Subject: Servo motor for our belt axes

Hello,

We build small belt-driven handling axes for a large packaging-machine manufacturer, who reopens our prices every year. We need a brushless servo motor with a holding brake and built-in position feedback, 10,000 a year. It sits in the middle of the market: price counts at every yearly round, but a motor that stops a packaging line costs us more than we save.

It runs on 48 V DC. We need 0.8 N m at standstill, 0.75 N m at 4,500 rpm and 4.06 N m at peak. Our drive gives 8 A rms continuously and 48 A for one second at most. The moves are short, so keep rotor inertia under 0.4 kg cm². The belt pulls 200 N at the middle of the shaft end, and the bearings should last 20,000 hours at full speed.

The brake must hold 0.8 N m with the power off, also in a hot motor (120 °C), and without play. It gets 24 V. The feedback must be absolute over many turns, 24 bits a turn, SIL 2.

The machine side is fixed: a 58 mm square flange, a 40 j6 pilot 2 mm high, four M5 screws on a 63 mm circle on the diagonals, and a plain shaft end of 9 k6 x 20 mm with an M3 centre thread. Our fitters drive the M5 cap screws from the motor's side with a long straight key. Motors stand side by side at 65 mm pitch. Behind the flange face we have 185 mm, and 95 mm of height including the connector. Mass: 1.8 kg at most.

Everything runs through one cable, which plugs in at the motor with nine poles. It leaves toward the flange on some machines and toward the rear on others. A damaged connector must be replaceable without soldering.

The air is up to 40 °C and dusty, with some splashing: IP54.

Regards

**Design reasoning**

**What the axis asks of the shaft**

Full speed is 471 rad/s, so 0.75 N m means 353 W. The belt pulls 10 mm in front of the flange face. With bearings centred 12 and 130 mm behind that face, the front one carries 200 × 140 / 118 = 237 N and the rear one 37 N. The shaft is weakest at the step from 9 to 12 mm: 2,000 N mm of bending gives 28 MPa, the peak torque gives 28 MPa of shear, together about 57 MPa. Even if the sharp corner triples that, 171 MPa is under the 250 MPa or so that C45 endures in reversed bending.

**A body that lets the key past**

The M5 screws sit 31.5 mm from the axis, and a cap screw wants 10 mm of room. That leaves a clear cylinder of 53 mm. A round tube of that size with a 50 mm stator would have a 1.5 mm wall all round, with no metal for end screws. A smaller stator would give away torque.

So the body is a 58 mm square with a groove of 5 mm radius along each corner. The wall is 1.5 mm only at the four grooves and 4 mm at the flats. The end screws sit beside the grooves. An aluminium 6063-T6 extrusion gives this section along its whole length; it is cut, bored, tapped and powder coated.

**Torque from a 50 mm stator**

The rotor is 29.6 mm over its bandage and the stack is 44 mm long. Standstill torque then asks for 0.8 / (2 × 30.3 cm³) = 13 kPa of shear in the gap, reasonable for a potted winding. Six poles of 2.6 mm neodymium magnets face nine teeth across a 0.4 mm running gap.

The turns are settled by the drive. Fifteen a coil, three coils in series, give an estimated 6 V per 1,000 rpm between phases, or √3 × 6 / 104.7 = 0.10 N m/A. At 4,500 rpm that is 27 V, plus about 3.5 V in the warm copper; a 48 V link supplies 34 V. With 18 turns the sum would pass 36 V. With 12, 8 A would give only 0.64 N m.

A one-piece stator ring would have to be wound by needle through slot openings of 1.9 mm, and the needle's path would stay empty of copper. Instead each tooth is its own pack of 0.5 mm sheets, M400-50A, wound in the open, then closed into a ring and laser-welded. Moulded PPS end caps and PPSU slot liners insulate it. A ring-shaped FR4 board joins the eighteen coil ends.

The two magnet rows are staggered by 10°, half the 20° cogging period of nine teeth and six poles.

**Holding the stator in thin walls**

A shrink fit must still grip when hot. From 20 to 100 °C the aluminium outgrows the steel by 11e-6 × 50 × 80 = 0.044 mm, before any tolerance, and most of the stretch would fall on the four thin necks. So the ring slides in cold with 0.06 mm of play and is bonded with epoxy. Peak torque puts only 0.02 MPa on the bond; heat pulls at it with about 75 × 1.5 / 25 = 4.5 MPa, to be tested in heat cycles. A key pin clocks the ring and backs up the bond.

**A brake gap that heat leaves alone**

The brake is a bought permanent-magnet unit, 38 mm in diameter, whose armature hangs on a flat spring. A spring-applied brake with a splined disc would have play at the spline. The chosen unit's released gap is 0.15 mm, and its magnet bridges 0.3 mm.

If the front bearing located the shaft, about 118 mm of aluminium would lie between it and the shoulder that the brake is clamped against. Over 80 K that shifts the gap by 0.1 mm. So the rear bearing, a 6000, locates the shaft beside the brake, and the brake's own screws clamp its outer ring. The front bearing, a 6001, slides in its seat under a 40 N wave washer. Both have FKM seals and grease for 150 °C.

For the 6001, (5,100 / 237)³ million turns come to about 37,000 hours at 4,500 rpm.

**One cable, no soldering in the field**

The nine-pole connector is bought, angled, and swivels through 300°, so the cable can face the flange or the rear. It stands on top, clear of the neighbouring motors. Its pins drop into a socket inside the housing; four M2 screws release it.

That socket sits on a moulded channel over the brake, with the whole harness. The channel also carries a plug that meets the stator's header as the rear shield goes home. The shield's dowel engages 5.5 mm before home and the pins 4 mm before, so the plug is aligned first. The bought encoder is drawn into a taper at the shaft's tail, and a spring plate keeps its body from turning.

**Making 10,000 a year**

The two shields and the rear cover are die-cast in A380: bosses, ribs and pockets cost nothing more once the mould exists. Draft and 0.6 mm of stock on the machined faces are the price. Seats, spigots, joint faces and holes are cut afterwards. Sheets are stamped and locked into packs in the die. The shaft is turned and ground; the brass balance discs are turned.

**Building and opening it**

The stator is bonded in from the rear and potted, and the front shield is screwed on. Rotor, bearings, brake and rear shield form one unit on the bench, where the brake gap can be set with a feeler. A mandrel leads this unit through the stator against the magnets' pull. Wave washer, shim and circlip follow from the front, then encoder, connector and cover. For service, the connector comes off first, then the cover, and the rear end follows without a lead being cut.

**Check against the brief**

- **Torque:** to be tested. Estimates are 0.8 N m at standstill, with next to no reserve, 0.77 N m at 4,500 rpm and 4.3 N m at 48 A. If they fall short, the stack must grow, which takes voltage. With the winding above 125 °C the drive withholds the peak.
- **Supply:** not shown at rated torque. About 31 V is needed of 34 V, but cold magnets and the drops in drive and cable have yet to be worked in. At 48 A the copper alone takes about 21 V, so peak torque is not available at full speed; the buyer has to say up to which speed it is needed.
- **Rotor inertia:** estimated at 0.32 kg cm², to be tested.
- **Belt pull and bearing life:** fatigue life met by calculation, 37,000 hours against 20,000. Grease life in a hot motor isn't shown; it is to be worked out from the bearings' temperature and tested.
- **Brake:** rated 0.8 N m at 120 °C, exactly the demand, and released by 24 V; holding and freedom from play are to be tested.
- **Feedback:** rated 24 bits, multi-turn, SIL 2. Its maker must still confirm 24 bits for each turn and SIL 2 for this mounting.
- **Flange, pilot and shaft end:** met: 58 mm square, 40 j6 × 2 mm, 5.5 mm holes on 63 mm, 9 k6 × 20 mm with M3.
- **Room:** met, 168 of 185 mm long, 82.4 of 95 mm high with the cap on, 58 mm wide before coating at 65 mm pitch.
- **Mass:** met by calculation, 1.63 of 1.8 kg.
- **Screws from the motor's side:** met for the 8.5 mm heads, but the coated grooves take washers only up to 9.2 mm, so a standard 10 mm M5 washer does not fit; whether the fitters use one is to be asked.
- **Cable and connector:** met for the layout and for 8 A; one second at 48 A through contacts rated 14 A is to be tested.
- **IP54 and 40 °C air:** to be tested. O-rings seal the joints, but at the shaft there is only the bearing's own seal. If that leaks, a shaft seal must be added.
- **Price:** not costed; quotes are needed before release.

These points stay open. Only 0.9 mm of metal lies between the M4 flange threads and the grooves; tightening tests must show that it holds. The bonded necks see an estimated 75 MPa between -20 and 100 °C, and 105 MPa at the groove, still to be tested. A pull of more than 40 N on the shaft opens the brake gap to 0.25 mm of the 0.3 mm bridged; wear and setting error are still to be added. The brake only holds; the drive must stop the axis first. A supply that fails in motion takes that stop away, and a raised load could then run down against a brake with no torque to spare. Before any axis that lifts a load is released, drive and brake need a buffered supply, tried and shown to last for one controlled stop. That need is missed: the load, its speed and the stopping time have to be known first, then the charge that drive and brake draw at 48 V and 24 V during the stop. The model doesn't have this supply. One second at 48 A heats cold copper by about 50 K, the rise of its resistance included, and copper already at 100 °C by about 50 × 1.31 = 66 K, so the drive's time limit is essential. One second is too long for a hot winding, as 100 + 66 = 166 °C is over the 155 °C of the class F potting. The drive's settings, handed over with the motor, therefore end the peak after one second while the sensor in the potting reads up to 80 °C, after half a second up to 110 °C and after a quarter up to 125 °C. Above that they allow 8 A only, at 145 °C they stop the axis and then set the brake, and they always hold the mean to 8 A rms. The three peaks end at 80 + 50 × 1.24, 110 + 24 × 1.35 and 125 + 12 × 1.41, each about 142 °C. That holds while the shaft turns and the phases share the heat. At a standstill one phase can carry √2 × 48 = 68 A and heats twice as fast, so the settings count time at a standstill double. The sensor lies between two phases, so the drive must work out the third's heat from its current. The 13 K left are for the sensor's lag behind the copper, which is to be tested. That the customer's drive can take these settings is still to be confirmed.

design.py (build123d, millimetres) builds the pieces and their assembly, and ends with product, the parts list, where each made piece names the folder of its shop programs. Its other words: bodies: what moves as one, the first standing still; joins: how the copies of a body hold; joints: a tree, each at 0 in the pose drawn; after: joints that move first; holds_by: the pair that keeps a setting, or hand, or load; flexible: thin and springy; stops: copies that meet at the end of a range; cables: drawn only; order: each copy with the way it comes from, and how far; show: about six seconds of the product at work; stands: false if it is held, hung or bolted down; mounted: what a wall, door or bench holds; in_place: wound, tied or threaded where it sits; yearly: how many are made in a year; spec: the ratings, loads, sizes and flows of such a product; drives: what moves each axis; tools: tool points with their payload; tolerances: datums, sizes and fits that matter, by piece. Part 1 of 2:

FILE: design.py
"""Brushless servo motor, 58 mm flange, 48 V, 0.8 N m, with holding brake and single-cable encoder.

Pieces are drawn with z along the shaft, pointing rearward, and y up. Places along the shaft count from the flange face.
"""
import math
from functools import cache

from build123d import *

# ---- Outside
SQUARE = 58
LENGTH = 168  # flange face to the back of the cover
FLANGE_T = 7
FLANGE_R = 3
MOUNT_CIRCLE = 63  # IEC 72 flange: four holes for M5 on the diagonals
MOUNT_HOLE = 5.5
MOUNT_ANGLE = 45
PILOT_D = 40
PILOT_FIT = (-0.005, 0.011)  # j6
PILOT_H = 2
RECESS_D = 35
RECESS_FLOOR = 0.8
RECESS_R = 1.5
GROOVE_R = 5  # corner grooves: the 10 mm that DIN 974 gives an M5 cap screw; coated, they take washers to 9.2
GROOVE_FLANK = 4.4  # their flanks close in to this, which keeps metal round the flange screws
RIDGE_R = 2
SEAM = 0.5  # chamfer at the two rear joints
SCREW_CIRCLE = 57
SCREW_ANGLE = MOUNT_ANGLE + 14
SCREW_SINK_D = 7.5
SCREW_SINK = 4.4
SCREW_L = 12

# ---- Fits, threads and seals
K5 = 0.006  # shaft under the rear bearing, and the shaft end, over nominal
M5 = 0.009  # shaft under the front bearing, which takes the belt's pull
H7 = 0.01  # bearing seat and spigot bore, over nominal
SPIGOT_PLAY = 0.03
PRESS = 0.04  # balance discs, whose brass grows more than the shaft
HUB_PLAY = 0.02  # the brake hub slides until its screws are set
STATOR_PLAY = 0.06  # filled with epoxy that cures at 40 C: from -20 to 100 C the housing's necks see 75 MPa, 105 at the groove
PIN_PRESS = 0.01  # terminal pins, which hold by their knurl: the PPS bears 1% of strain
LEAD_IN = 0.5
BREAK = 0.3
PITCH = {2: 0.4, 2.5: 0.45, 3: 0.5, 4: 0.7}
CLEAR = {2: 2.2, 2.5: 2.7, 3: 3.4, 4: 4.5}
CAP_HEAD = {2: (3.8, 1.5), 2.5: (4.5, 2), 3: (5.5, 2.5), 4: (7, 3)}  # head and key of ISO 4762
DRILL_POINT = 140
CORD = 1.5  # all O-rings
GLAND_DEPTH = 1.2  # squeezes the cord by a fifth
GLAND_W = 2
GLAND_AT = 3.2  # middle of the groove from the joint face

# ---- Die castings
STOCK = 0.6  # on faces that are machined
DRAFT = 1
CORE_DRAFT = 3
CAST_R = 0.5
POCKET_R = 1.2
RIB_T = 2

# ---- Shaft and bearings: the rear one is clamped next to the brake and locates the shaft; the front one slides
END_D = 9  # DIN 748 shaft end, 9 k6 x 20
END_FIT = (0.001, 0.01)  # k6
END_L = 20
CENTRE_D = 5.3  # DIN 332 centre hole with M3 x 9
CENTRE_THREAD = 9
CENTRE_DRILL = 13
FRONT_BEARING = (12, 28, 8)  # 6001-2RS C3; both bearings have FKM seals and polyurea grease for 150 C
FRONT_BEARING_Z = 8
REAR_BEARING = (10, 26, 8)  # 6000-2RS
REAR_BEARING_Z = 126
REAR_BEARING_END = REAR_BEARING_Z + REAR_BEARING[2]
RING_STEP = 1.8  # face of the inner ring, on which the seal runs
RING_RIM = 1.5  # face of the outer ring
LIP_SQUEEZE = 0.15
WAVE_H = 1.4  # room for the wave washer, which is 2.5 high when free and pushes the rotor rearward
WAVE_BITE = 0.2  # it is drawn so far into the shim
SHIM = (20, 28, 0.5)  # DIN 988, between circlip and wave washer
SHIM_Z = FRONT_BEARING_Z - WAVE_H - SHIM[2]
CIRCLIP_T = 1.2  # DIN 472, 28 x 1.2
CIRCLIP_GROOVE = (29.4, 1.3)
CIRCLIP_Z = SHIM_Z - CIRCLIP_T
CIRCLIP_GAP = 7.2
CIRCLIP_ANGLE = 175  # where its eyes point
SHAFT_CLIP_T = 1  # DIN 471, 10 x 1, behind the rear bearing
SHAFT_CLIP_GROOVE = (9.6, 1.1)
COLLAR_D = 17
CORE_SEAT_D = 15
HUB_SEAT_D = 13
HUB_FLAT = (6, 4.5)  # under each set screw: from the axis, and length
NECK_D = 12.5  # through the brake
TAIL_D = 9.6
SHAFT_END_Z = 140
KEY_W = 3  # groove that clocks the rotor laminations
KEY_DEPTH = 0.9
TAPER_D = 6.5  # encoder taper 1:3
TAPER_L = 6
TAPER_END = TAPER_D - TAPER_L / 3
TAPER_THREAD = 15  # M3, from the end of the shaft
TAPER_DRILL = 18

# ---- Stator: 9 teeth, 3 coils of 15 turns a phase in star; between phases 0.37 ohm cold, and 6 V per 1000 rpm warm
TEETH = 9
KEY_PIN_ANGLE = 270  # one tooth stands over the key pin
TOOTH_ANGLES = sorted((KEY_PIN_ANGLE + 360 / TEETH * k) % 360 for k in range(TEETH))
SHEET = 0.5
SHEETS = 88
STACK_L = SHEETS * SHEET
STACK_Z = 28
STACK_END = STACK_Z + STACK_L
STATOR_SEAT = 50
STATOR_D = STATOR_SEAT + H7 - STATOR_PLAY
STATOR_BORE = 30.4
TOOTH_W = 5.6
SHOE_W = 8.6
SLOT_IN = 16.1  # back of the pole shoe, from the axis
SLOT_OUT = 21.5  # face of the yoke, from the axis
SLOT_BACK = 22.2  # the same, along the joint between two teeth
SLOT_R = 0.8
TONGUE_AT = 23.5
TONGUE_D = 1.2
WELD_GROOVE = 0.3  # keeps the laser seam of each joint under the rim
KEY_PIN = (2.5, 5)  # flush in the bottom of the housing; it clocks the stator and backs up the bond
KEY_PIN_Z = STACK_END - 5
KEY_NOTCH = (2.6, 1.1)  # in the back of each tooth: width and depth
DIMPLE = (1.2, 0.25)  # half-sheared pegs, by which the die locks the sheets into packs
DIMPLE_PRESS = 0.02
TOOTH_DIMPLES = [(17, 0), (20, 0)]
PEG_AT = (22.5, 0)  # takes the insulator, behind the tooth where little flux runs; the liners keep it straight
PEG_HOLE = 1.5
PEG_L = 2
PEG_PLAY = 0.2
LINER_T = 0.5  # the insulators' slot walls are too thin to mould, and are cut from a profile
LINER_PROUD = 1  # beyond each end of the stack
LINER_LEGS = (5.2, 7)  # reach from the middle of the tooth, at the shoe and at the yoke
SADDLE_H = 2.2  # the end turns bend over this
SADDLE_R = 1.2
CHEEK_T = 1.1
CHEEK_H = (6.5, 6.8)  # inner and outer coil support
CHEEK_W = (SHOE_W, 13)
PILLAR = (2, 9.5)  # on the outer cheek, under the board: width and height
POST = 2.6  # round each terminal pin
TERMINAL = (1, 9)  # pointed pin that takes a coil's end up into the board
TERMINAL_X = SLOT_OUT + POST / 2
INSULATOR_R = 23.8  # passes over the key pin
WIRE = 0.8
WIRE_PITCH = 0.87  # over the enamel
TOP_LAYER = 2 + math.sqrt(3) / 2  # it lies in the grooves of the layer below
# each turn: its layer, its row from the bore, and the height in wires at which it is reached over the rear end
TURNS = [(0, 0, 0), (0, 1, 0), (0, 2, 0), (0, 3, 0), (0, 4, 0), (1, 4, 1), (1, 3, 2), (1, 2, 1), (1, 1, 1),
         (2, 1, 2), (2, 2, 3), (2, 3, 3), (2, 4, 3), (TOP_LAYER, 3.5, 4), (TOP_LAYER, 2.5, 4.9)]
BOARD_Z = STACK_END + PILLAR[1]
BOARD_T = 1.6
BOARD_TOP = BOARD_Z + BOARD_T
BOARD_D = (31, 49)
PIN_HOLE = 1.3  # for the terminal pins and the header
LEAD_PROUD = 1  # pins beyond the board
SENSOR_AT = (17.8, 130)  # between two end turns
SENSOR_BODY = (3, 1.6, 3.5)
SENSOR_PINS = 1.6
SMALL_HOLE = 0.7
POTTING_Z = STACK_Z - PILLAR[1]

# ---- Rotor: 6 poles, north and south in turn, in two rows that are staggered by half a cogging period
POLES = 6
STAGGER = 10
CORE_D = 24
CORE_HOLE = 2.4  # one under each pole, where little flux runs, for less inertia
CORE_HOLE_AT = (CORE_D + CORE_SEAT_D) / 4
CORE_DIMPLES = 3  # between the holes
MAGNET_T = 2.6
MAGNET_GAP = 2.5  # between neighbours
MAGNET_L = STACK_L / 2 - 0.2  # the two rows still fit a stack that comes out short
RIDGE_H = 0.8  # ribs that space the magnets
GLUE = 0.04
BANDAGE_T = 0.2
DISC_D = 26
DISC_T = 1.5
DISC_HUB = (19, 5)

# ---- Housing and front shield
HOUSING_END = 130
HOUSING_L = HOUSING_END - FLANGE_T
FRONT_BORE = 49  # before the stator's shoulder
SPIGOT_L = 6
SPIGOT_WALL = 2.7
FRONT_WEB = 4
FRONT_RIBS = 8
FRONT_BOSS = (33.2, 17)  # diameter and end
FRONT_WAIST = 9  # where the two cores of the bearing seat meet
FRONT_THREAD = (11, 13.5)  # tapped and drilled depth of the M4 holes
REAR_CIRCLE = 55
SHIELD_SCREW_ANGLE = 62
COVER_SCREW_ANGLE = 90 - SHIELD_SCREW_ANGLE
REAR_THREAD = (8.5, 10.5)  # tapped and drilled depth of the M3 holes
REAR_SINK = (6, 3.2)
DOWEL = (2.5, 10)  # one for each shield
DOWEL_ANGLE = 197
DOWEL_PROUD = (4, 5.5)  # front and rear; the rear one clocks the shield before the stator's header mates
DOWEL_HOLES = (2.48, 2.6)  # tight in the housing, free in the shield

# ---- Rear shield and cover
SHIELD_T = 6
SHIELD_FACE = HOUSING_END - SPIGOT_L
SHIELD_SHOULDER = REAR_BEARING_END - HOUSING_END
SHIELD_WEB = 5.4  # floor of the pockets
SHIELD_FLOOR = 8
SHIELD_BOSS_D = 31.4
SHIELD_LIP_D = 20
SHIELD_END = 11.5  # face that carries the encoder
COVER_BORE = 48
WINDOW = (18.8, 76, 106, 4.4)  # cable way: radius, from and to angle, width
BOSS_D = 6.6
WIDE_RIB = 5.6  # the two that take screws
EARTH_AT = (17.4, 50)
EARTH_SEAT = (6.6, 0.3)  # spot face, kept bare
LUG_ANGLE = 155  # its barrel points to the cable way
EARTH_THREAD = (7.5, 9)  # tapped and drilled depth
COVER_Z = HOUSING_END + SHIELD_T
COVER_L = LENGTH - COVER_Z
COVER_WALL = 2.5
COVER_R = 1
COVER_CORE = (4.6, 13)  # cored holes: four for the screws, four that even out the walls
COVER_SINK = 7.2

# ---- Brake: permanent magnet, drawn holding
BRAKE_D = 38
BRAKE_L = 26
CLAMP_GAP = 0.2  # to the shield, so that the brake's screws clamp the rear bearing's outer ring under its pilot
BRAKE_Z = SHIELD_FACE - CLAMP_GAP - BRAKE_L
BRAKE_COIL = (23, 32, 14)  # inner and outer diameter, length
BRAKE_BORE = 19
BRAKE_CIRCLE = 32
BRAKE_ANGLE = 10
BRAKE_THREAD = 7.5
BRAKE_SOCKET = (21, 10, 108)  # radius, angle and place along the shaft
BRAKE_GAP = 0.15  # released, hot or cold; the bearing's play can only open it, to 0.25 of the 0.3 that the magnet bridges
ARMATURE_D = 36
ARMATURE_T = 3
HUB_FLANGE = (30, 2.3)  # with its flat spring
HUB_BOSS = (20, 6.5)  # before the flange, with the set screws
HUB_D = 17.5
HUB_L = 7
HUB_Z = BRAKE_Z - ARMATURE_T - BRAKE_GAP - HUB_FLANGE[1]
HUB_SEAT_Z = 85  # leaves the hub room to be set
SET_SCREW_Z = HUB_Z - HUB_BOSS[1] / 2
SET_SCREW_ANGLES = (0, 270)
SET_SCREW_L = HUB_BOSS[0] / 2 - HUB_FLAT[0]

# ---- Lead channel: screwed to the rear shield, it carries the leads over the brake, with the stator's plug and the connector's socket
CHANNEL_Y = BRAKE_D / 2 + 0.2  # underside of its floor; the brake backs it when the connector is pushed in
CHANNEL_L = 36
CHANNEL_W = 21
CHANNEL_T = 1.2
CHANNEL_FLOOR = CHANNEL_Y + CHANNEL_T
CHANNEL_WALL = (15, 2.6, 20)  # between the two, height and length
CHANNEL_RIB = 2.2  # under each edge
CHANNEL_NOTCH = (14.6, 4.2)  # where the leads dip into the shield
CHANNEL_PEG = 1.8  # holes for the pegs of plug and socket
CHANNEL_SCREW_R = 21.7
CHANNEL_THREAD = (6.5, 7.7)  # tapped and drilled depth of the M2 holes
FORK = (16.6, 15, 2.5)  # round each screw: outer side and tip from the axis, thickness
FORK_ROOM = 0.4  # to brake and housing
CONTACT_PITCH = 3
POWER_PIN, SIGNAL_PIN = 1, 0.7
FUNNEL = 0.7  # at the mouth of each contact
SLEEVE_D = 1.9  # socket contacts
HEADER = (15, 3.5, 4.5)  # on the star board: width, height of the base, length of the pins
HEADER_POLES = [CONTACT_PITCH * k for k in (0, 1, 2, -1, -2)]  # U, V, W and the sensor
HEADER_TAIL_Y = 18  # its tails are cranked inward, clear of the terminal pins
STATOR_PLUG = (14.8, 3, 9)
STATOR_PLUG_Z = BOARD_TOP + HEADER[1] + 0.5
POLE_Y = CHANNEL_FLOOR + STATOR_PLUG[1] / 2
INNER_SOCKET = (9.4, 12, 3.8)  # under the cable hole, too long to be pulled out through it
LEAD_BEND = 5.5  # over three diameters of the thickest lead

# ---- Encoder
ENCODER_D = 35
ENCODER_Z = HOUSING_END + SHIELD_END
ENCODER_LIFT = 2  # body above its spring plate
ENCODER_L = 20.5
ENCODER_SHAFT_D = 10
ENCODER_SCREW_Z = 157
EAR_CIRCLE = 41
EAR_ANGLE = 160
EAR_T = 0.3
SOCKET_AT = (19.4, 100)  # radius and angle
SOCKET_Z = 152
PLUG = (2.6, 7)  # crimp plugs of encoder and brake: thickness and length
PLUG_GRIP = 2  # stands out of its socket
PLUG_PITCH = 1.5

# ---- Connector: nine poles, angled, swivels through 300 degrees
CONNECTOR_Z = 113.5
FOOT = 23.5
FOOT_H = 7
FOOT_SCREWS = 19.2
FOOT_SEAT = 4.6  # under the screw heads
FOOT_THREAD = (4, 4.7)  # tapped and drilled depth of the M2 holes
FOOT_ROOM = (12.4, 4)
CABLE_HOLE = 14
FOOT_RING = 16
FOOT_SEAM = 2.4  # top of its base plate
SPINE = (5, 0.7)  # rib along the elbow's top and back
SWIVEL_D = 23.2
SWIVEL_H = 12.5
SWIVEL_RANGE = (-90, 210)
BARREL_H = 15
BARREL_D = 15
BARREL_L = 27.5
MOUTH = (14, 9.5)  # where the cable plug locks on
CAP_D = 18.7
CAP_WALL = 1
CAP_BEAD = 0.35  # catches in the locking groove

BOTTOM = (Align.CENTER, Align.CENTER, Align.MIN)
TOP = (Align.CENTER, Align.CENTER, Align.MAX)


def tan(degrees):
    return math.tan(math.radians(degrees))


def polar(radius, angle):
    return radius * math.cos(math.radians(angle)), radius * math.sin(math.radians(angle))


def ring_of(diameter, first, count=4):
    return [polar(diameter / 2, first + 360 / count * k) for k in range(count)]


def turned(points):
    """A half section (radius, z), to be revolved."""
    with BuildSketch(Plane.XZ) as section:
        Polygon(*points, align=None)
    return section.sketch


def annulus(inner, outer, z=0):
    with BuildSketch(Plane.XY.offset(z)) as ring:
        Circle(outer / 2)
        Circle(inner / 2, mode=Mode.SUBTRACT)
    return ring.sketch


def tapped(d, thread, drilled):
    """Half section of a blind tapped hole that runs from z = 0 toward -z."""
    core = (d - PITCH[d]) / 2
    return turned([(0, 0), (d / 2, 0), (d / 2, -thread), (core, -thread), (core, -drilled), (0, -drilled - core / tan(DRILL_POINT / 2))])


def tapped_hole(d, thread, drilled):
    with BuildPart() as hole:
        revolve(tapped(d, thread, drilled), Axis.Z)
    return hole.part


def spigot(d, face, length):
    """Outline of a spigot with its O-ring groove and lead-in, from the joint face outward."""
    way, r = math.copysign(1, length), (d - SPIGOT_PLAY) / 2
    near, far = face + way * (GLAND_AT - GLAND_W / 2), face + way * (GLAND_AT + GLAND_W / 2)
    root = d / 2 - GLAND_DEPTH
    return [(r, face), (r, near), (root, near), (root, far), (r, far), (r, face + length - way * LEAD_IN), (r - LEAD_IN, face + length)]


def cross(z=0, grow=0):
    """The body's section: a square with a groove at each corner."""
    corner = polar(MOUNT_CIRCLE / 2, MOUNT_ANGLE)[0]
    with BuildSketch(Plane.XY.offset(z)) as section:
        Rectangle(SQUARE + 2 * grow, SQUARE + 2 * grow)
        with GridLocations(2 * (corner - GROOVE_FLANK) + SQUARE, 2 * (corner - GROOVE_FLANK) + SQUARE, 2, 2):
            RectangleRounded(SQUARE - 2 * grow, SQUARE - 2 * grow, GROOVE_FLANK - grow, mode=Mode.SUBTRACT)
        with GridLocations(2 * corner, 2 * corner, 2, 2):
            Circle(GROOVE_R - grow, mode=Mode.SUBTRACT)
        fillet([v for v in section.sketch_local.vertices() if max(abs(v.X), abs(v.Y)) > corner + 0.1], RIDGE_R + grow)
    return section.sketch


def cast_cross(length, full):
    """The section as cast, from its stock to length; it has its full size at z = full."""
    with BuildPart() as block:
        extrude(cross(-STOCK), length + STOCK)
        draft(block.faces().filter_by(Plane.XY, reverse=True), Plane.XY.offset(full), DRAFT)
    return block.part


def cone(d, z, length, lean):
    """A round pad or core that narrows from z over length, either way."""
    with BuildPart() as pad:
        revolve(turned([(0, z), (d / 2, z), (d / 2 - abs(length) * tan(lean), z + length), (0, z + length)]), Axis.Z)
    return pad.part


def pockets(inner, outer, mouth, floor, ribs, bosses=()):
    """Cores of the pockets in a ring, between its ribs (angle, width) and bosses; the sizes hold at the mouth."""
    with BuildSketch(Plane.XY.offset(mouth)) as plan:
        add(annulus(inner, outer), rotation=ribs[0][0])
        for angle, width in ribs:
            Rectangle(outer, width, angle, align=(Align.MIN, Align.CENTER), mode=Mode.SUBTRACT)
        for place in bosses:
            with Locations(place):
                Circle(BOSS_D / 2, mode=Mode.SUBTRACT)
        fillet(plan.vertices(), POCKET_R)
    inward = Plane((0, 0, mouth), z_dir=(0, 0, floor - mouth))
    with BuildPart() as cores:
        for pocket in plan.sketch.faces():
            with BuildPart() as core:
                extrude(pocket, abs(floor - mouth), inward.z_dir)
                draft(core.faces().filter_by(Plane.XY, reverse=True), inward, CORE_DRAFT)
        fillet([e for e in cores.edges() if abs(e.center().Z - floor) < 0.01], CAST_R)
    return cores.part


# ---------------------------------------------------------------- Shields, housing and cover
@cache
def front_shield_casting():
    seat, end = FRONT_BEARING[1] / 2 - STOCK / 2, FLANGE_T + SPIGOT_L + STOCK
    pilot, stub = (PILOT_D + STOCK) / 2, (FRONT_BORE + STOCK) / 2
    with BuildPart() as casting:
        with BuildSketch(Plane.XY.offset(-STOCK)):
            grow = STOCK * tan(DRAFT)
            RectangleRounded(SQUARE + 2 * grow, SQUARE + 2 * grow, FLANGE_R + grow)
        extrude(amount=FLANGE_T + 2 * STOCK, taper=DRAFT)
        chamfer(casting.edges().group_by(Axis.Z)[-1], STOCK + BREAK)  # leaves the back edge broken after facing
        add(cone(2 * pilot + 0.3, -STOCK, -PILOT_H, CORE_DRAFT))
        add(cone(2 * stub + 0.5, FLANGE_T, SPIGOT_L + STOCK, 2 * DRAFT))
        fillet([e for e in casting.edges().filter_by(GeomType.CIRCLE) if e.radius > pilot and -STOCK - 0.01 < e.center().Z < end - 1], STOCK)
        add(cone(FRONT_BOSS[0], end, FRONT_BOSS[1] - end, CORE_DRAFT))
        add(pockets(FRONT_BOSS[0], FRONT_BORE - 2 * SPIGOT_WALL, end, FRONT_WEB, [(360 / FRONT_RIBS * k, RIB_T) for k in range(FRONT_RIBS)]), mode=Mode.SUBTRACT)
        with BuildSketch(Plane.XZ) as bore:  # the recess stays as cast
            mouth, lean = -PILOT_H - STOCK, tan(5)
            Polygon((0, mouth), (RECESS_D / 2 + STOCK * lean, mouth), (RECESS_D / 2 - (PILOT_H + RECESS_FLOOR) * lean, RECESS_FLOOR),
                    (seat, RECESS_FLOOR), (seat - (FRONT_WAIST - RECESS_FLOOR) * tan(CORE_DRAFT), FRONT_WAIST),
                    (seat, FRONT_BOSS[1]), (0, FRONT_BOSS[1]), align=None)
            fillet(bore.vertices().sort_by(Axis.X)[-2], RECESS_R)
        revolve(axis=Axis.Z, mode=Mode.SUBTRACT)
        for d, places in ((MOUNT_HOLE, ring_of(MOUNT_CIRCLE, MOUNT_ANGLE)), (CLEAR[4], ring_of(SCREW_CIRCLE, SCREW_ANGLE))):
            with Locations(*places):
                add(cone(d - STOCK, FLANGE_T + STOCK, -FLANGE_T - 2 * STOCK, CORE_DRAFT), mode=Mode.SUBTRACT)
    return casting.part


def front_face():
    """Turned outline of flange face and pilot, from the rim inward."""
    pilot = PILOT_D / 2
    return [(SQUARE, 0), (pilot, 0), (pilot, -PILOT_H + BREAK), (pilot - BREAK, -PILOT_H), (0, -PILOT_H)]


def front_seat():
    seat, end = (FRONT_BEARING[1] + 2 * H7) / 2, FRONT_BOSS[1]  # the outer ring slides
    return [(seat + BREAK, RECESS_FLOOR), (seat, RECESS_FLOOR + BREAK), (seat, end - LEAD_IN), (seat + LEAD_IN, end)]


DOWEL_AT = polar(REAR_CIRCLE / 2, DOWEL_ANGLE)
DOWEL_DEPTHS = [DOWEL[1] - proud for proud in DOWEL_PROUD]


def make_front_shield():
    with BuildPart() as shield:
        add(front_shield_casting())
        revolve(turned([*front_face(), (0, -10), (SQUARE, -10)]), Axis.Z, mode=Mode.SUBTRACT)
        chamfer(shield.faces().filter_by(Plane.XY).filter_by_position(Axis.Z, -0.01, 0.01)[0].outer_wire().edges(), BREAK)
        revolve(turned([(0, RECESS_FLOOR), *front_seat(), (0, FRONT_BOSS[1])]), Axis.Z, mode=Mode.SUBTRACT)
        with Locations((0, 0, CIRCLIP_Z)):
            Cylinder(CIRCLIP_GROOVE[0] / 2, CIRCLIP_GROOVE[1], align=BOTTOM, mode=Mode.SUBTRACT)
        end, inner = FLANGE_T + SPIGOT_L, FRONT_BORE / 2 - SPIGOT_WALL - 1
        revolve(turned([(SQUARE, FLANGE_T), *spigot(FRONT_BORE, FLANGE_T, SPIGOT_L), (inner, end), (inner, end + 5), (SQUARE, end + 5)]), Axis.Z, mode=Mode.SUBTRACT)
        with Locations(*ring_of(MOUNT_CIRCLE, MOUNT_ANGLE)):
            Cylinder(MOUNT_HOLE / 2, FLANGE_T, align=BOTTOM, mode=Mode.SUBTRACT)
            Cone(MOUNT_HOLE / 2 + BREAK, MOUNT_HOLE / 2, BREAK, align=BOTTOM, mode=Mode.SUBTRACT)
        with Locations(*ring_of(SCREW_CIRCLE, SCREW_ANGLE)):
            Cylinder(CLEAR[4] / 2, FLANGE_T, align=BOTTOM, mode=Mode.SUBTRACT)
            Cylinder(SCREW_SINK_D / 2, SCREW_SINK, align=BOTTOM, mode=Mode.SUBTRACT)
        with Locations((*DOWEL_AT, FLANGE_T)):
            Cylinder(DOWEL_HOLES[1] / 2, DOWEL_PROUD[0] + 0.5, align=TOP, mode=Mode.SUBTRACT)
    return shield.part


def housing_bore():
    """Outline of the bore, from the front: the stator slides in from the rear, up to the shoulder."""
    front, rear, shoulder = (FRONT_BORE + H7) / 2, (STATOR_SEAT + H7) / 2, STACK_Z - FLANGE_T
    lead = BREAK / tan(20)  # eases the O-rings in
    return [(front + BREAK, 0), (front, lead), (front, shoulder), (rear, shoulder), (rear, HOUSING_L - lead), (rear + BREAK, HOUSING_L)]


FOOT_HOLES = [(x * FOOT_SCREWS / 2, y * FOOT_SCREWS / 2) for x in (-1, 1) for y in (-1, 1)]


def on_top(z, y=SQUARE / 2):
    """The top face of the body, or a level below it, z along the shaft: x across, y toward the flange."""
    return Plane((0, y, z), x_dir=(1, 0, 0), z_dir=(0, 1, 0))


def radial(radius, angle, z):
    """A place whose z points away from the shaft."""
    return Rot(Z=angle) * Pos(radius, 0, z) * Rot(Y=90)


def make_housing():
    with BuildPart() as housing:
        extrude(cross(), HOUSING_L)
        chamfer(housing.edges().group_by(Axis.Z)[-1], SEAM)
        revolve(turned([(0, 0), *housing_bore(), (0, HOUSING_L)]), Axis.Z, mode=Mode.SUBTRACT)
        with Locations(*ring_of(SCREW_CIRCLE, SCREW_ANGLE)):
            add(tapped_hole(4, *FRONT_THREAD), rotation=(180, 0, 0), mode=Mode.SUBTRACT)
        with Locations(DOWEL_AT):
            Cylinder(DOWEL_HOLES[0] / 2, DOWEL_DEPTHS[0] + 1, align=BOTTOM, mode=Mode.SUBTRACT)
        with Locations(radial(SQUARE / 2, KEY_PIN_ANGLE, KEY_PIN_Z - FLANGE_T)):
            Cylinder(DOWEL_HOLES[0] / 2, KEY_PIN[1], align=TOP, mode=Mode.SUBTRACT)
        with Locations((0, 0, HOUSING_L)):
            with Locations(*ring_of(REAR_CIRCLE, SHIELD_SCREW_ANGLE)):
                add(tapped_hole(3, *REAR_THREAD), mode=Mode.SUBTRACT)
            with Locations(DOWEL_AT):
                Cylinder(DOWEL_HOLES[0] / 2, DOWEL_DEPTHS[1] + 1, align=TOP, mode=Mode.SUBTRACT)
        with Locations(on_top(CONNECTOR_Z - FLANGE_T)):
            Cylinder(CABLE_HOLE / 2, 10, align=TOP, mode=Mode.SUBTRACT)
            Cone(CABLE_HOLE / 2, CABLE_HOLE / 2 + BREAK, BREAK, align=TOP, mode=Mode.SUBTRACT)
            with Locations(*FOOT_HOLES):
                add(tapped_hole(2, *FOOT_THREAD), mode=Mode.SUBTRACT)
    return housing.part


BRAKE_HOLES = ring_of(BRAKE_CIRCLE, BRAKE_ANGLE, 3)
EAR_HOLES = ring_of(EAR_CIRCLE, EAR_ANGLE, 2)
WIDE_RIBS = (EARTH_AT[1], BRAKE_ANGLE + 120)
CHANNEL_HOLES = [polar(CHANNEL_SCREW_R, angle) for angle in WIDE_RIBS]


@cache
def rear_shield_casting():
    seat, nose = REAR_BEARING[1] / 2 - STOCK / 2, -SPIGOT_L - STOCK
    recess = COVER_BORE / 2 - SPIGOT_WALL
    with BuildPart() as casting:
        add(cast_cross(SHIELD_T + STOCK, 0))
        chamfer(casting.edges().group_by(Axis.Z)[-1], STOCK + SEAM)
        add(cone(STATOR_SEAT + STOCK + 0.5, -STOCK, -SPIGOT_L, 2 * DRAFT))
        add(cone(COVER_BORE + STOCK + 0.5, SHIELD_T, SHIELD_END + STOCK - SHIELD_T, 2 * DRAFT))
        fillet([e for e in casting.edges().filter_by(GeomType.CIRCLE) if e.radius > recess and nose + 1 < e.center().Z < SHIELD_END], STOCK)
        ribs = [(BRAKE_ANGLE, RIB_T), (BRAKE_ANGLE + 240, RIB_T), *[(angle, WIDE_RIB) for angle in WIDE_RIBS]]
        add(pockets(SHIELD_BOSS_D, STATOR_SEAT - 2 * SPIGOT_WALL, nose, SHIELD_WEB, ribs, BRAKE_HOLES), mode=Mode.SUBTRACT)
        with BuildSketch(Plane.XZ) as rear:
            lean = (SHIELD_END + STOCK - SHIELD_FLOOR) * tan(CORE_DRAFT)
            Polygon((0, SHIELD_FLOOR), (recess, SHIELD_FLOOR), (recess + lean, SHIELD_END + STOCK), (0, SHIELD_END + STOCK), align=None)
            fillet(rear.vertices().sort_by(Axis.X)[-2], CAST_R)
        revolve(axis=Axis.Z, mode=Mode.SUBTRACT)
        with Locations(*EAR_HOLES):
            add(cone(BOSS_D - 0.4, SHIELD_FLOOR - 1, SHIELD_END + STOCK - SHIELD_FLOOR + 1, CORE_DRAFT))
        shoulder = SHIELD_SHOULDER - STOCK
        revolve(turned([(0, nose), (seat, nose), (seat - (shoulder - nose) * tan(CORE_DRAFT), shoulder), (SHIELD_LIP_D / 2 + 0.2, shoulder),
                        (SHIELD_LIP_D / 2, SHIELD_FLOOR), (0, SHIELD_FLOOR)]), Axis.Z, mode=Mode.SUBTRACT)
        with BuildSketch(Plane.XY.offset(SHIELD_WEB - 1)):
            SlotArc(CenterArc((0, 0), WINDOW[0], WINDOW[1], WINDOW[2] - WINDOW[1], mode=Mode.PRIVATE), WINDOW[3])
        extrude(amount=SHIELD_FLOOR - SHIELD_WEB + 1, taper=CORE_DRAFT, mode=Mode.SUBTRACT)
    return casting.part


def rear_seat():
    seat = (REAR_BEARING[1] + H7) / 2
    return [(seat + LEAD_IN, -SPIGOT_L), (seat, -SPIGOT_L + LEAD_IN), (seat, SHIELD_SHOULDER), (0, SHIELD_SHOULDER)]


def make_rear_shield():
    with BuildPart() as shield:
        add(rear_shield_casting())
        revolve(turned([(SQUARE, 0), *spigot(STATOR_SEAT, 0, -SPIGOT_L), *rear_seat(), (0, -10), (SQUARE, -10)]), Axis.Z, mode=Mode.SUBTRACT)
        revolve(turned([(SQUARE, SHIELD_T), *spigot(COVER_BORE, SHIELD_T, SHIELD_END - SHIELD_T), (0, SHIELD_END), (0, 20), (SQUARE, 20)]), Axis.Z, mode=Mode.SUBTRACT)
        with Locations((0, 0, SHIELD_T)):
            with Locations(*ring_of(REAR_CIRCLE, SHIELD_SCREW_ANGLE)):
                CounterBoreHole(CLEAR[3] / 2, REAR_SINK[0] / 2, REAR_SINK[1], SHIELD_T)
            with Locations(*ring_of(REAR_CIRCLE, COVER_SCREW_ANGLE)):
                Cylinder(3 / 2, SHIELD_T, align=TOP, mode=Mode.SUBTRACT)  # M3
            with Locations(DOWEL_AT):
                Cylinder(DOWEL_HOLES[1] / 2, SHIELD_T, align=TOP, mode=Mode.SUBTRACT)
        with Locations((0, 0, SHIELD_END)):
            with Locations(*BRAKE_HOLES):
                Cylinder(CLEAR[3] / 2, SHIELD_END + SPIGOT_L, align=TOP, mode=Mode.SUBTRACT)
            with Locations(*EAR_HOLES):
                Cylinder(2.5 / 2, SHIELD_END - SHIELD_WEB + 1, align=TOP, mode=Mode.SUBTRACT)  # M2.5
        with Locations((*polar(*EARTH_AT), SHIELD_FLOOR)):
            Cylinder(EARTH_SEAT[0] / 2, 2 * EARTH_SEAT[1], mode=Mode.SUBTRACT)
            add(tapped_hole(3, *EARTH_THREAD), mode=Mode.SUBTRACT)
        with Locations(*[(*xy, -SPIGOT_L) for xy in CHANNEL_HOLES]):
            add(tapped_hole(2, *CHANNEL_THREAD), rotation=(180, 0, 0), mode=Mode.SUBTRACT)
    return shield.part


@cache
def cover_casting():
    floor, bore = COVER_L - COVER_WALL, (COVER_BORE - STOCK) / 2
    with BuildPart() as casting:
        add(cast_cross(COVER_L, -SHIELD_T))
        fillet(casting.edges().group_by(Axis.Z)[-1], COVER_R)
        with BuildSketch(Plane.XZ) as room:
            Polygon((0, -STOCK), (bore, -STOCK), (bore - (floor + STOCK) * tan(DRAFT), floor), (0, floor), align=None)
            fillet(room.vertices().sort_by(Axis.X)[-2], POCKET_R)
        revolve(axis=Axis.Z, mode=Mode.SUBTRACT)
        with Locations(*ring_of(REAR_CIRCLE, SHIELD_SCREW_ANGLE), *ring_of(REAR_CIRCLE, COVER_SCREW_ANGLE)):
            add(cone(COVER_CORE[0], -STOCK, COVER_CORE[1], CORE_DRAFT), mode=Mode.SUBTRACT)
    return casting.part


def cover_bore():
    bore, depth = (COVER_BORE + H7) / 2, SHIELD_END - SHIELD_T + 3.5
    return [(bore + BREAK, 0), (bore, BREAK / tan(20)), (bore, depth), (bore - 1, depth + 1)]


def make_cover():
    with BuildPart() as cover:
        add(cover_casting())
        revolve(turned([(SQUARE, 0), *cover_bore(), (0, cover_bore()[-1][1]), (0, -5), (SQUARE, -5)]), Axis.Z, mode=Mode.SUBTRACT)
        with Locations((0, 0, COVER_L)):
            with Locations(*ring_of(REAR_CIRCLE, COVER_SCREW_ANGLE)):
                CounterBoreHole(CLEAR[3] / 2, REAR_SINK[0] / 2, COVER_SINK, COVER_L)
    return cover.part


# ---------------------------------------------------------------- Rotor
COLLAR_END = STACK_Z - DISC_HUB[1]


def shaft_steps():
    """Diameter and rear end of each step, from the shaft end."""
    return [(END_D + K5, 0), (FRONT_BEARING[0] + M5, FRONT_BEARING_Z + FRONT_BEARING[2]), (COLLAR_D, COLLAR_END), (CORE_SEAT_D, HUB_SEAT_Z),
            (HUB_SEAT_D - HUB_PLAY, HUB_Z + HUB_L + 1), (NECK_D, REAR_BEARING_Z), (REAR_BEARING[0] + K5, REAR_BEARING_END + 3), (TAIL_D, SHAFT_END_Z)]


def shaft_outline():
    steps = shaft_steps()
    points = [(steps[0][0] / 2 - LEAD_IN, -END_L), (steps[0][0] / 2, -END_L + LEAD_IN)]
    for (d, z), (next_d, _) in zip(steps, steps[1:]):
        r, next_r = d / 2, next_d / 2
        if abs(next_r - r) < BREAK:
            points += [(r, z - 0.8), (next_r, z)]  # lead-in for what is pushed on
        elif next_r > r:
            points += [(r, z), (next_r - BREAK, z), (next_r, z + BREAK)]
        else:
            points += [(r, z - BREAK), (r - BREAK, z), (next_r, z)]
    return points + [(TAIL_D / 2, SHAFT_END_Z - BREAK), (TAIL_D / 2 - BREAK, SHAFT_END_Z)]


def make_shaft():
    with BuildPart() as shaft:
        revolve(turned([(0, -END_L), *shaft_outline(), (0, SHAFT_END_Z)]), Axis.Z)
        with Locations((0, 0, -END_L)):
            add(tapped_hole(3, CENTRE_THREAD, CENTRE_DRILL), rotation=(180, 0, 0), mode=Mode.SUBTRACT)
            Cone(CENTRE_D / 2, 0, CENTRE_D / 2 / tan(30), align=BOTTOM, mode=Mode.SUBTRACT)
        with Locations((0, 0, SHAFT_END_Z)):
            add(tapped_hole(3, TAPER_THREAD, TAPER_DRILL), mode=Mode.SUBTRACT)
            Cone(TAPER_END / 2, TAPER_D / 2, TAPER_L, align=TOP, mode=Mode.SUBTRACT)
            Cone(0, TAPER_D / 2 + LEAD_IN, (TAPER_D / 2 + LEAD_IN) / tan(30), align=TOP, mode=Mode.SUBTRACT)  # centre for grinding
        with BuildSketch(Plane.YZ.offset(CORE_SEAT_D / 2 - KEY_DEPTH)):
            SlotCenterPoint((0, (STACK_Z + HUB_SEAT_Z + KEY_W) / 2), (0, STACK_Z), KEY_W)
        extrude(amount=2 * KEY_DEPTH, mode=Mode.SUBTRACT)
        with Locations(*[radial(HUB_FLAT[0], angle, SET_SCREW_Z) for angle in SET_SCREW_ANGLES]):
            Box(HUB_FLAT[1], HUB_SEAT_D / 2, 1, align=BOTTOM, mode=Mode.SUBTRACT)
        extrude(annulus(SHAFT_CLIP_GROOVE[0], NECK_D, REAR_BEARING_END), SHAFT_CLIP_GROOVE[1], mode=Mode.SUBTRACT)
    return shaft.part


def rotor_sheet():
    """The tab stands half the stagger off a pole; the second stack is turned over."""
    with BuildSketch() as sheet:
        Circle(CORE_D / 2)
        with PolarLocations(CORE_D / 2, POLES, 180 / POLES + STAGGER / 2):
            RectangleRounded(2 * RIDGE_H, MAGNET_GAP - 0.2, BREAK)
        Circle((CORE_SEAT_D + GLUE) / 2, mode=Mode.SUBTRACT)
        with PolarLocations(CORE_HOLE_AT, POLES, STAGGER / 2):
            Circle(CORE_HOLE / 2, mode=Mode.SUBTRACT)
        with Locations((CORE_SEAT_D / 2, 0)):
            RectangleRounded(2 * (KEY_DEPTH - 0.1), KEY_W - 0.1, BREAK)
    return sheet.sketch


ROTOR_DIMPLES = ring_of(2 * CORE_HOLE_AT, 180 / POLES + STAGGER / 2, CORE_DIMPLES)


def lamination(sheet, dimples, last=False):
    """Its pegs are pressed into the pits of the next sheet. The last sheet of a pack has holes there instead, which parts it from the next pack."""
    with BuildPart() as blank:
        extrude(sheet, SHEET)
        with Locations(*dimples):
            Cylinder((DIMPLE[0] - DIMPLE_PRESS) / 2, SHEET if last else DIMPLE[1], align=BOTTOM, mode=Mode.SUBTRACT)
        if not last:
            with Locations(*[(*xy, SHEET) for xy in dimples]):
                Cylinder(DIMPLE[0] / 2, DIMPLE[1], align=BOTTOM)
    return blank.part


def make_rotor_lamination():
    return lamination(rotor_sheet(), ROTOR_DIMPLES)


def make_rotor_end_lamination():
    return lamination(rotor_sheet(), ROTOR_DIMPLES, last=True)


def make_magnet():
    with BuildPart() as magnet:
        with BuildSketch():
            add(annulus(CORE_D + GLUE, CORE_D + 2 * MAGNET_T))
            apex = MAGNET_GAP / 2 / math.sin(math.pi / POLES)
            Polygon((apex, 0), (apex + CORE_D, -CORE_D * tan(180 / POLES)), (apex + CORE_D, CORE_D * tan(180 / POLES)), align=None, mode=Mode.INTERSECT)
        extrude(amount=MAGNET_L)
    return magnet.part


def make_bandage():
    with BuildPart() as bandage:
        extrude(annulus(CORE_D + 2 * MAGNET_T, CORE_D + 2 * MAGNET_T + 2 * BANDAGE_T), STACK_L)
    return bandage.part


def disc_outline():
    rim, hub, end = DISC_D / 2, DISC_HUB[0] / 2, DISC_HUB[1]
    return [(rim, 0), (rim, DISC_T - BREAK), (rim - BREAK, DISC_T), (hub, DISC_T), (hub, end - BREAK), (hub - BREAK, end)]


def make_balance_disc():
    bore = (CORE_SEAT_D - PRESS) / 2
    with BuildPart() as disc:
        revolve(turned([(bore + BREAK, 0), *disc_outline(), (bore + BREAK, DISC_HUB[1]), (bore, DISC_HUB[1] - BREAK), (bore, BREAK)]), Axis.Z)
    return disc.part


# ---------------------------------------------------------------- Stator; x runs out along the tooth
HALF_PITCH = 180 / TEETH


def wedge(reach=STATOR_D, margin=0):
    """One tooth's share of the circle."""
    apex = margin / math.sin(math.radians(HALF_PITCH))
    with BuildSketch() as share:
        Polygon((apex, 0), (reach, -(reach - apex) * tan(HALF_PITCH)), (reach, (reach - apex) * tan(HALF_PITCH)), align=None)
    return share.sketch


def slot(inset=0):
    """The room for the winding on the tooth's +y side. Its back turns square to the joint, which keeps the yoke 2.7 thick."""
    shoe, back, flank, far = SLOT_IN + inset, SLOT_OUT - inset, TOOTH_W / 2 + inset, 2 * TOOTH_W
    x, y = polar(SLOT_BACK - inset, HALF_PITCH)
    with BuildSketch() as room:
        Polygon((shoe, flank), (back, flank), (back, y - (back - x) / tan(HALF_PITCH)), (x - (far - y) * tan(HALF_PITCH), far), (shoe, far), align=None)
        fillet(room.vertices().sort_by(Axis.Y)[:3], SLOT_R - inset)
    return room.sketch


def tooth_section():
    with BuildSketch() as tooth:
        add(annulus(STATOR_BORE, STATOR_D))
        add(wedge(), mode=Mode.INTERSECT)
        add(slot(), mode=Mode.SUBTRACT)
        mirror(slot(), Plane.XZ, mode=Mode.SUBTRACT)
        for side in (-1, 1):
            with Locations((SLOT_IN - 1, side * (SHOE_W / 2 + 5))):
                Rectangle(4, 10, mode=Mode.SUBTRACT)
    return tooth.sketch


def stator_sheet():
    with BuildSketch() as sheet:
        add(tooth_section())
        chamfer([v for v in sheet.vertices() if v.X > SLOT_BACK and abs(v.Y) > TOOTH_W], WELD_GROOVE)
        with Locations(polar(TONGUE_AT, HALF_PITCH)):
            Circle(TONGUE_D / 2)
        with Locations(polar(TONGUE_AT, -HALF_PITCH)):
            Circle((TONGUE_D + GLUE) / 2, mode=Mode.SUBTRACT)
        with Locations((STATOR_D / 2, 0)):
            RectangleRounded(2 * KEY_NOTCH[1], KEY_NOTCH[0], BREAK, mode=Mode.SUBTRACT)
        with Locations(PEG_AT):
            Circle(PEG_HOLE / 2, mode=Mode.SUBTRACT)
    return sheet.sketch


def make_stator_lamination():
    return lamination(stator_sheet(), TOOTH_DIMPLES)


def make_stator_end_lamination():
    return lamination(stator_sheet(), TOOTH_DIMPLES, last=True)


def wire_at(layer, row):
    return (SLOT_IN + SLOT_OUT) / 2 + (row - 2) * WIRE_PITCH, TOOTH_W / 2 + LINER_T + (layer + 0.5) * WIRE_PITCH


HOOK = (TERMINAL[0] + WIRE) / 2
COIL_START = (TERMINAL_X, wire_at(*TURNS[0][:2])[1] - HOOK)
COIL_FINISH = (TERMINAL_X, -COIL_START[1])
TERMINAL_Z = PILLAR[1] + BOARD_T + LEAD_PROUD - TERMINAL[1]
LEAD_OUT_Z = CHEEK_H[1] + WIRE / 2 + 0.3  # the coil's start passes over its last turn


@cache
def make_insulator():
    """End cap of a tooth; it lies on the stack at z = 0. The rear one holds the two terminal pins and carries the board."""
    with BuildPart() as cap:
        with BuildSketch():
            with Locations((SLOT_OUT, 0)):
                Rectangle(STATOR_D, CHEEK_W[1], align=(Align.MIN, Align.CENTER))
            Circle(INSULATOR_R, mode=Mode.INTERSECT)
        extrude(amount=CHEEK_T)
        with BuildSketch(Plane.YZ.offset(SLOT_IN - BREAK)) as saddle:
            Rectangle(TOOTH_W, SADDLE_H, align=(Align.CENTER, Align.MIN))
            fillet(saddle.vertices().group_by(Axis.Y)[-1], SADDLE_R)
        extrude(amount=SLOT_OUT - SLOT_IN + 2 * BREAK)
        with BuildSketch():
            with Locations((SLOT_OUT + CHEEK_T / 2, 0)):
                Rectangle(CHEEK_T, CHEEK_W[1])
        extrude(amount=CHEEK_H[1], taper=DRAFT * 0.6)
        with BuildSketch():
            with Locations((SLOT_IN, 0)):
                Rectangle(3, CHEEK_W[0], align=(Align.MAX, Align.CENTER))
            Circle(STATOR_BORE / 2, mode=Mode.SUBTRACT)
        extrude(amount=CHEEK_H[0], taper=DRAFT * 0.6)
        saddle_ends = [e for e in cap.edges() if BREAK < e.center().Z < SADDLE_H + 0.01 and abs(e.center().Y) < TOOTH_W / 2 + 0.01
                       and min(abs(e.center().X - x) for x in (SLOT_IN, SLOT_OUT)) < 0.1]
        cheek_root = cap.edges().filter_by(Axis.Y).filter_by_position(Axis.Z, CHEEK_T - 0.01, CHEEK_T + 0.01).sort_by(SortBy.LENGTH)[-1]
        fillet([*saddle_ends, cheek_root], BREAK)
        with BuildSketch():
            with Locations(*[(x + CHEEK_T / 4, y) for x, y in (COIL_START, COIL_FINISH)]):
                RectangleRounded(POST - CHEEK_T / 2, POST, POST / 3)
        extrude(amount=CHEEK_H[1], taper=DRAFT * 0.6)
        with BuildSketch(Plane.XY.offset(CHEEK_H[1])):
            with Locations((SLOT_OUT + CHEEK_T / 2, 0)):
                Rectangle(CHEEK_T - 0.15, PILLAR[0])
        extrude(amount=PILLAR[1] - CHEEK_H[1], taper=DRAFT * 0.6)
        with Locations((*COIL_START, TERMINAL_Z), (*COIL_FINISH, TERMINAL_Z)):
            Cylinder((TERMINAL[0] - PIN_PRESS) / 2, CHEEK_H[1], align=BOTTOM, mode=Mode.SUBTRACT)
        with Locations(PEG_AT):
            add(cone(PEG_HOLE - PEG_PLAY, 0, -PEG_L, 2 * DRAFT))
    return cap.part


def liner_section():
    with BuildSketch() as section:
        add(slot())
        add(slot(LINER_T), mode=Mode.SUBTRACT)
        for x, leg in zip((SLOT_IN, SLOT_OUT), LINER_LEGS):
            with Locations((x, leg)):
                Rectangle(SLOT_OUT - SLOT_IN, 10, align=(Align.CENTER, Align.MIN), mode=Mode.SUBTRACT)
    return section.sketch


def make_slot_liner():
    with BuildPart() as liner:
        extrude(liner_section(), STACK_L / 2 + LINER_PROUD, both=True)
    return liner.part


def turn_corners():
    """Corners (x, y, z, bend radius) of the fifteen turns; z = 0 is the front of the stack."""
    top, over = STACK_L + LEAD_OUT_Z, SADDLE_H + WIRE_PITCH / 2
    corners = []
    for k, (layer, row, height) in enumerate(TURNS):
        (x, y), bend = wire_at(layer, row), SADDLE_R + WIRE / 2 + layer * WIRE_PITCH
        front = -over - layer * WIRE_PITCH
        come = (STACK_L + over + height * WIRE_PITCH, bend) if k else (top, HOOK)
        go = (STACK_L + over + TURNS[k + 1][2] * WIRE_PITCH, bend) if k + 1 < len(TURNS) else (top, HOOK)
        corners += [(x, y, *come), (x, y, front, bend), (x, -y, front, bend), (x, -y, *go)]
    return corners


def coil_corners():
    """The whole wire: each end is led over the outer cheek and hooked round its terminal pin."""
    (x, y), z, bend = COIL_START, STACK_L + LEAD_OUT_Z, HOOK - 0.02
    hook = [(x - HOOK, y - HOOK), (x + HOOK, y - HOOK), (x + HOOK, y + HOOK)]
    return [*[(u, v, z, bend) for u, v in hook], *turn_corners(), *[(u, -v, z, bend) for u, v in [(x - HOOK, y + HOOK), *hook[::-1]]]]


def make_coil():
    corners = coil_corners()
    with BuildPart() as coil:
        with BuildLine():
            FilletPolyline(*[c[:3] for c in corners], radius=[c[3] for c in corners[1:-1]])
        with BuildSketch(Plane(corners[0][:3], z_dir=(1, 0, 0))):
            Circle(WIRE / 2)
        sweep()
    return coil.part


def round_the_stator(point):
    return [polar(math.hypot(*point), angle + math.degrees(math.atan2(point[1], point[0]))) for angle in TOOTH_ANGLES]


def pointed_pin(d, length):
    with BuildPart() as pin:
        revolve(turned([(0, 0), (d / 2, 0), (d / 2, length - 0.7 * d), (0.15 * d, length), (0, length)]), Axis.Z)
    return pin.part


def make_terminal_pin():
    return pointed_pin(*TERMINAL)


SENSOR_HOLES = [polar(SENSOR_AT[0] + side * SENSOR_PINS / 2, SENSOR_AT[1]) for side in (-1, 1)]
HEADER_HOLES = [(x, HEADER_TAIL_Y) for x in HEADER_POLES]

def make_star_board():
    with BuildPart() as board:
        with BuildSketch():
            add(annulus(*BOARD_D))
            with Locations(*round_the_stator(COIL_START), *round_the_stator(COIL_FINISH), *HEADER_HOLES):
                Circle(PIN_HOLE / 2, mode=Mode.SUBTRACT)
            with Locations(*SENSOR_HOLES):
                Circle(SMALL_HOLE / 2, mode=Mode.SUBTRACT)
        extrude(amount=BOARD_T)
    return board.part


HEADER_STAND = LEAD_PROUD + 0.5


@cache
def make_header_pin():
    """The board's top is z = 0."""
    tail, crank = -BOARD_T - LEAD_PROUD, (HEADER_STAND + HEADER[1]) / 2
    with BuildPart() as pin:
        with BuildLine(Plane.YZ):
            FilletPolyline((HEADER_TAIL_Y, tail), (HEADER_TAIL_Y, crank), (POLE_Y, crank), (POLE_Y, HEADER[1]), radius=0.8 * POWER_PIN)
        with BuildSketch(Plane((0, HEADER_TAIL_Y, tail))):
            Circle(POWER_PIN / 2)
        sweep()
        with Locations((0, POLE_Y, HEADER[1])):
            add(pointed_pin(POWER_PIN, HEADER[2]))
    return pin.part


def make_stator_header():
    """It is moulded round its five pins, and stands on feet that bridge two terminal pins."""
    inner, outer = HEADER_TAIL_Y - 1.2, POLE_Y + STATOR_PLUG[1] / 2
    with BuildPart() as header:
        with Locations((0, (inner + outer) / 2, HEADER_STAND)):
            Box(HEADER[0], outer - inner, HEADER[1] - HEADER_STAND, align=BOTTOM)
        with Locations((0, HEADER_TAIL_Y)):
            Box(HEADER[0], 2 * (HEADER_TAIL_Y - inner), HEADER_STAND, align=BOTTOM)
        with Locations((0, POLE_Y)):
            Box(CONTACT_PITCH, STATOR_PLUG[1], HEADER_STAND, align=BOTTOM)
        with Locations(*[(x, 0) for x in HEADER_POLES]):
            add(make_header_pin(), mode=Mode.SUBTRACT)
    return header.part


def make_temperature_sensor():
    """It hangs under the board, whose underside is z = 0."""
    with BuildPart() as sensor:
        with BuildSketch():
            SlotOverall(*SENSOR_BODY[:2])
        extrude(amount=-SENSOR_BODY[2])
        with GridLocations(SENSOR_PINS, 0, 2, 1):
            Cylinder(SMALL_HOLE / 2 - 0.1, BOARD_T + LEAD_PROUD, align=BOTTOM)
    return sensor.part


def wound_tooth():
    """The room that one tooth with its insulators and coil takes in the resin."""
    # The resin also fills the gaps between the wires
    low, high = min(c[2] for c in turn_corners()) - WIRE_PITCH / 2, STACK_L + LEAD_OUT_Z + WIRE_PITCH / 2
    with BuildPart() as room:
        with BuildSketch(Plane.XY.offset(low)):
            with Locations(((SLOT_IN + SLOT_OUT) / 2, 0)):
                Rectangle(SLOT_OUT - SLOT_IN, 2 * LINER_LEGS[1])
            add(wedge(margin=BREAK), mode=Mode.INTERSECT)
        extrude(amount=high - low)
        with BuildSketch():
            add(annulus(STATOR_BORE - 2, STATOR_D + 2))
            add(wedge(), mode=Mode.INTERSECT)
            with Locations((SLOT_IN, 0)):
                Rectangle(4, STATOR_D, mode=Mode.SUBTRACT)
            add(slot(), mode=Mode.SUBTRACT)
            mirror(slot(), Plane.XZ, mode=Mode.SUBTRACT)
        extrude(amount=STACK_L)
        for z, way in ((0, -1), (STACK_L, 1)):
            with BuildSketch(Plane.XY.offset(z)):
                with Locations((SLOT_OUT, 0)):
                    Rectangle(STATOR_D, CHEEK_W[1], align=(Align.MIN, Align.CENTER))
                Circle(INSULATOR_R, mode=Mode.INTERSECT)
            extrude(amount=way * CHEEK_T)
        with Locations((SLOT_OUT, 0, STACK_L / 2)):
            Box(CHEEK_T, CHEEK_W[1], 2 * high - STACK_L, align=(Align.MIN, Align.CENTER, Align.CENTER))
            Box(CHEEK_T + BREAK, CHEEK_W[1], STACK_L + 2 * (CHEEK_T + BREAK), align=(Align.MIN, Align.CENTER, Align.CENTER))
            Box(CHEEK_T, PILLAR[0], STACK_L + 2 * PILLAR[1], align=(Align.MIN, Align.CENTER, Align.CENTER))
        with BuildSketch(Plane.XY.offset(STACK_L - high)):
            with Locations(COIL_START, COIL_FINISH):
                RectangleRounded(POST, POST, POST / 3)
        extrude(amount=2 * high - STACK_L)
        with Locations((SLOT_IN, 0, STACK_L / 2)):
            Box(3, SHOE_W, STACK_L + 2 * CHEEK_H[0], align=(Align.MAX, Align.CENTER, Align.CENTER))
        with Locations((*COIL_START, STACK_L), (*COIL_FINISH, STACK_L)):
            Cylinder(TERMINAL[0] / 2, PILLAR[1], align=BOTTOM)
    return room.part


def make_potting():
    front, back = POTTING_Z - STACK_Z, BOARD_Z - STACK_Z
    bore, narrow, wide = STATOR_BORE / 2, (FRONT_BORE + H7) / 2, (STATOR_SEAT + H7) / 2
    with BuildPart() as resin:
        revolve(turned([(bore, front), (narrow, front), (narrow, 0), (wide, 0), (wide, back), (bore, back)]), Axis.Z)
        with PolarLocations(0, TEETH, TOOTH_ANGLES[0]):
            add(wound_tooth(), mode=Mode.SUBTRACT)
        with BuildSketch(Plane.XY.offset(back)):
            with Locations(Rot(Z=SENSOR_AT[1]) * Pos(SENSOR_AT[0], 0)):
                SlotOverall(*SENSOR_BODY[:2])
        extrude(amount=-SENSOR_BODY[2], mode=Mode.SUBTRACT)
        with Locations(*[(*xy, back) for xy in HEADER_HOLES]):
            Cylinder(PIN_HOLE / 2 + 0.2, LEAD_PROUD + 0.2, align=TOP, mode=Mode.SUBTRACT)  # solder joints of the header
    return resin.part


# ---------------------------------------------------------------- Lead channel; x across, y from the rear shield toward the flange, z up from its underside
PLUG_MOUTH_Y, INNER_SOCKET_Y = SHIELD_FACE - STATOR_PLUG_Z, SHIELD_FACE - CONNECTOR_Z
PLUG_PEGS = [(side * 1.5 * CONTACT_PITCH, PLUG_MOUTH_Y - STATOR_PLUG[2] + 2.5) for side in (-1, 1)]
SOCKET_PEGS = [(0, INNER_SOCKET_Y + side * CONTACT_PITCH) for side in (-1, 1)]
PLUG_POLES = [Pos(x, PLUG_MOUTH_Y, POLE_Y - CHANNEL_Y) * Rot(X=-90) for x in HEADER_POLES]
CHANNEL_PARTING = -1.2
# U, V and W in front; the brake and a spare in the middle; earth and the encoder pair behind. The thick pins key the plug.
CONTACTS = [((x * CONTACT_PITCH, y * CONTACT_PITCH), POWER_PIN if y == 1 or (x, y) == (1, -1) else SIGNAL_PIN) for x in (-1, 0, 1) for y in (-1, 0, 1)]


@cache
def make_lead_channel():
    edge, (gap, high, long) = CHANNEL_W / 2 - CHANNEL_T, CHANNEL_WALL
    with BuildPart() as channel:
        with BuildSketch(Plane.XZ) as section:
            with Locations((0, CHANNEL_T)):
                Rectangle(CHANNEL_W, CHANNEL_T + CHANNEL_RIB, align=(Align.CENTER, Align.MAX))
            Rectangle(2 * edge, CHANNEL_RIB, align=(Align.CENTER, Align.MAX), mode=Mode.SUBTRACT)
            fillet([v for v in section.sketch_local.vertices() if abs(v.Y) < 0.01], CAST_R)
        extrude(amount=-CHANNEL_L)
        with BuildSketch(Plane.XY.offset(CHANNEL_T)):
            with Locations(*[(side * (gap + CHANNEL_T) / 2, CHANNEL_L - long / 2) for side in (-1, 1)]):
                Rectangle(CHANNEL_T, long)
        extrude(amount=high, taper=DRAFT)
        with BuildSketch(Plane.XZ.shift_origin((0, 0, -CHANNEL_Y))):
            add(annulus(BRAKE_D + 2 * FORK_ROOM, STATOR_SEAT - 2 * FORK_ROOM))
            with Locations((0, FORK[1])):
                Rectangle(2 * FORK[0], CHANNEL_FLOOR - FORK[1], align=(Align.CENTER, Align.MIN), mode=Mode.INTERSECT)
            Rectangle(2 * edge, STATOR_SEAT, mode=Mode.SUBTRACT)
            for x, y in CHANNEL_HOLES:
                SlotCenterPoint((x, y - CLEAR[2]), (x, y), CLEAR[2], mode=Mode.SUBTRACT)
        extrude(amount=-FORK[2])
        with BuildSketch():
            RectangleRounded(CHANNEL_NOTCH[0], 2 * CHANNEL_NOTCH[1], POCKET_R)
            with Locations(*PLUG_PEGS, *SOCKET_PEGS):
                Circle(CHANNEL_PEG / 2)
        extrude(amount=CHANNEL_T, mode=Mode.SUBTRACT)
    return channel.part


def contact_room(pin, depth):
    """The way of a pin into its contact, with a funnel, from z = 0 toward -z."""
    r = pin / 2
    with BuildPart() as room:
        revolve(turned([(0, 0), (r + FUNNEL, 0), (r, -FUNNEL), (r, -depth), (0, -depth)]), Axis.Z)
    return room.part


@cache
def make_plug_contact():
    """The plug's mouth is z = 0; the lead is crimped in at the far end."""
    with BuildPart() as contact:
        with Locations((0, 0, -FUNNEL)):
            Cylinder(SLEEVE_D / 2, STATOR_PLUG[2] - FUNNEL, align=TOP)
            Cylinder(POWER_PIN / 2, HEADER[2], align=TOP, mode=Mode.SUBTRACT)
    return contact.part


def make_stator_plug():
    """Bought; it meets the stator's header as the rear shield goes home."""
    wide, high, long = STATOR_PLUG
    with BuildPart() as plug:
        with Locations((0, PLUG_MOUTH_Y - long / 2, CHANNEL_T)):
            Box(wide, long, high, align=BOTTOM)
        with Locations(*PLUG_POLES):
            add(contact_room(POWER_PIN, FUNNEL + HEADER[2]), mode=Mode.SUBTRACT)
            add(make_plug_contact(), mode=Mode.SUBTRACT)
        with Locations(*[(*xy, CHANNEL_T) for xy in PLUG_PEGS]):
            Cylinder((CHANNEL_PEG - PEG_PLAY) / 2, CHANNEL_T, align=TOP)
    return plug.part


def make_inner_socket():
    """Bought; the connector's pins come down into it, and its leads leave sideways."""
    top = CHANNEL_T + INNER_SOCKET[2]
    with BuildPart() as socket:
        with Locations((0, INNER_SOCKET_Y, CHANNEL_T)):
            Box(*INNER_SOCKET, align=BOTTOM)
        for (x, y), pin in CONTACTS:
            with Locations((x, INNER_SOCKET_Y + y, top)):
                add(contact_room(pin, INNER_SOCKET[2] - BREAK), mode=Mode.SUBTRACT)
        with Locations(*[(*xy, CHANNEL_T) for xy in SOCKET_PEGS]):
            Cylinder((CHANNEL_PEG - PEG_PLAY) / 2, CHANNEL_T, align=TOP)
    return socket.part
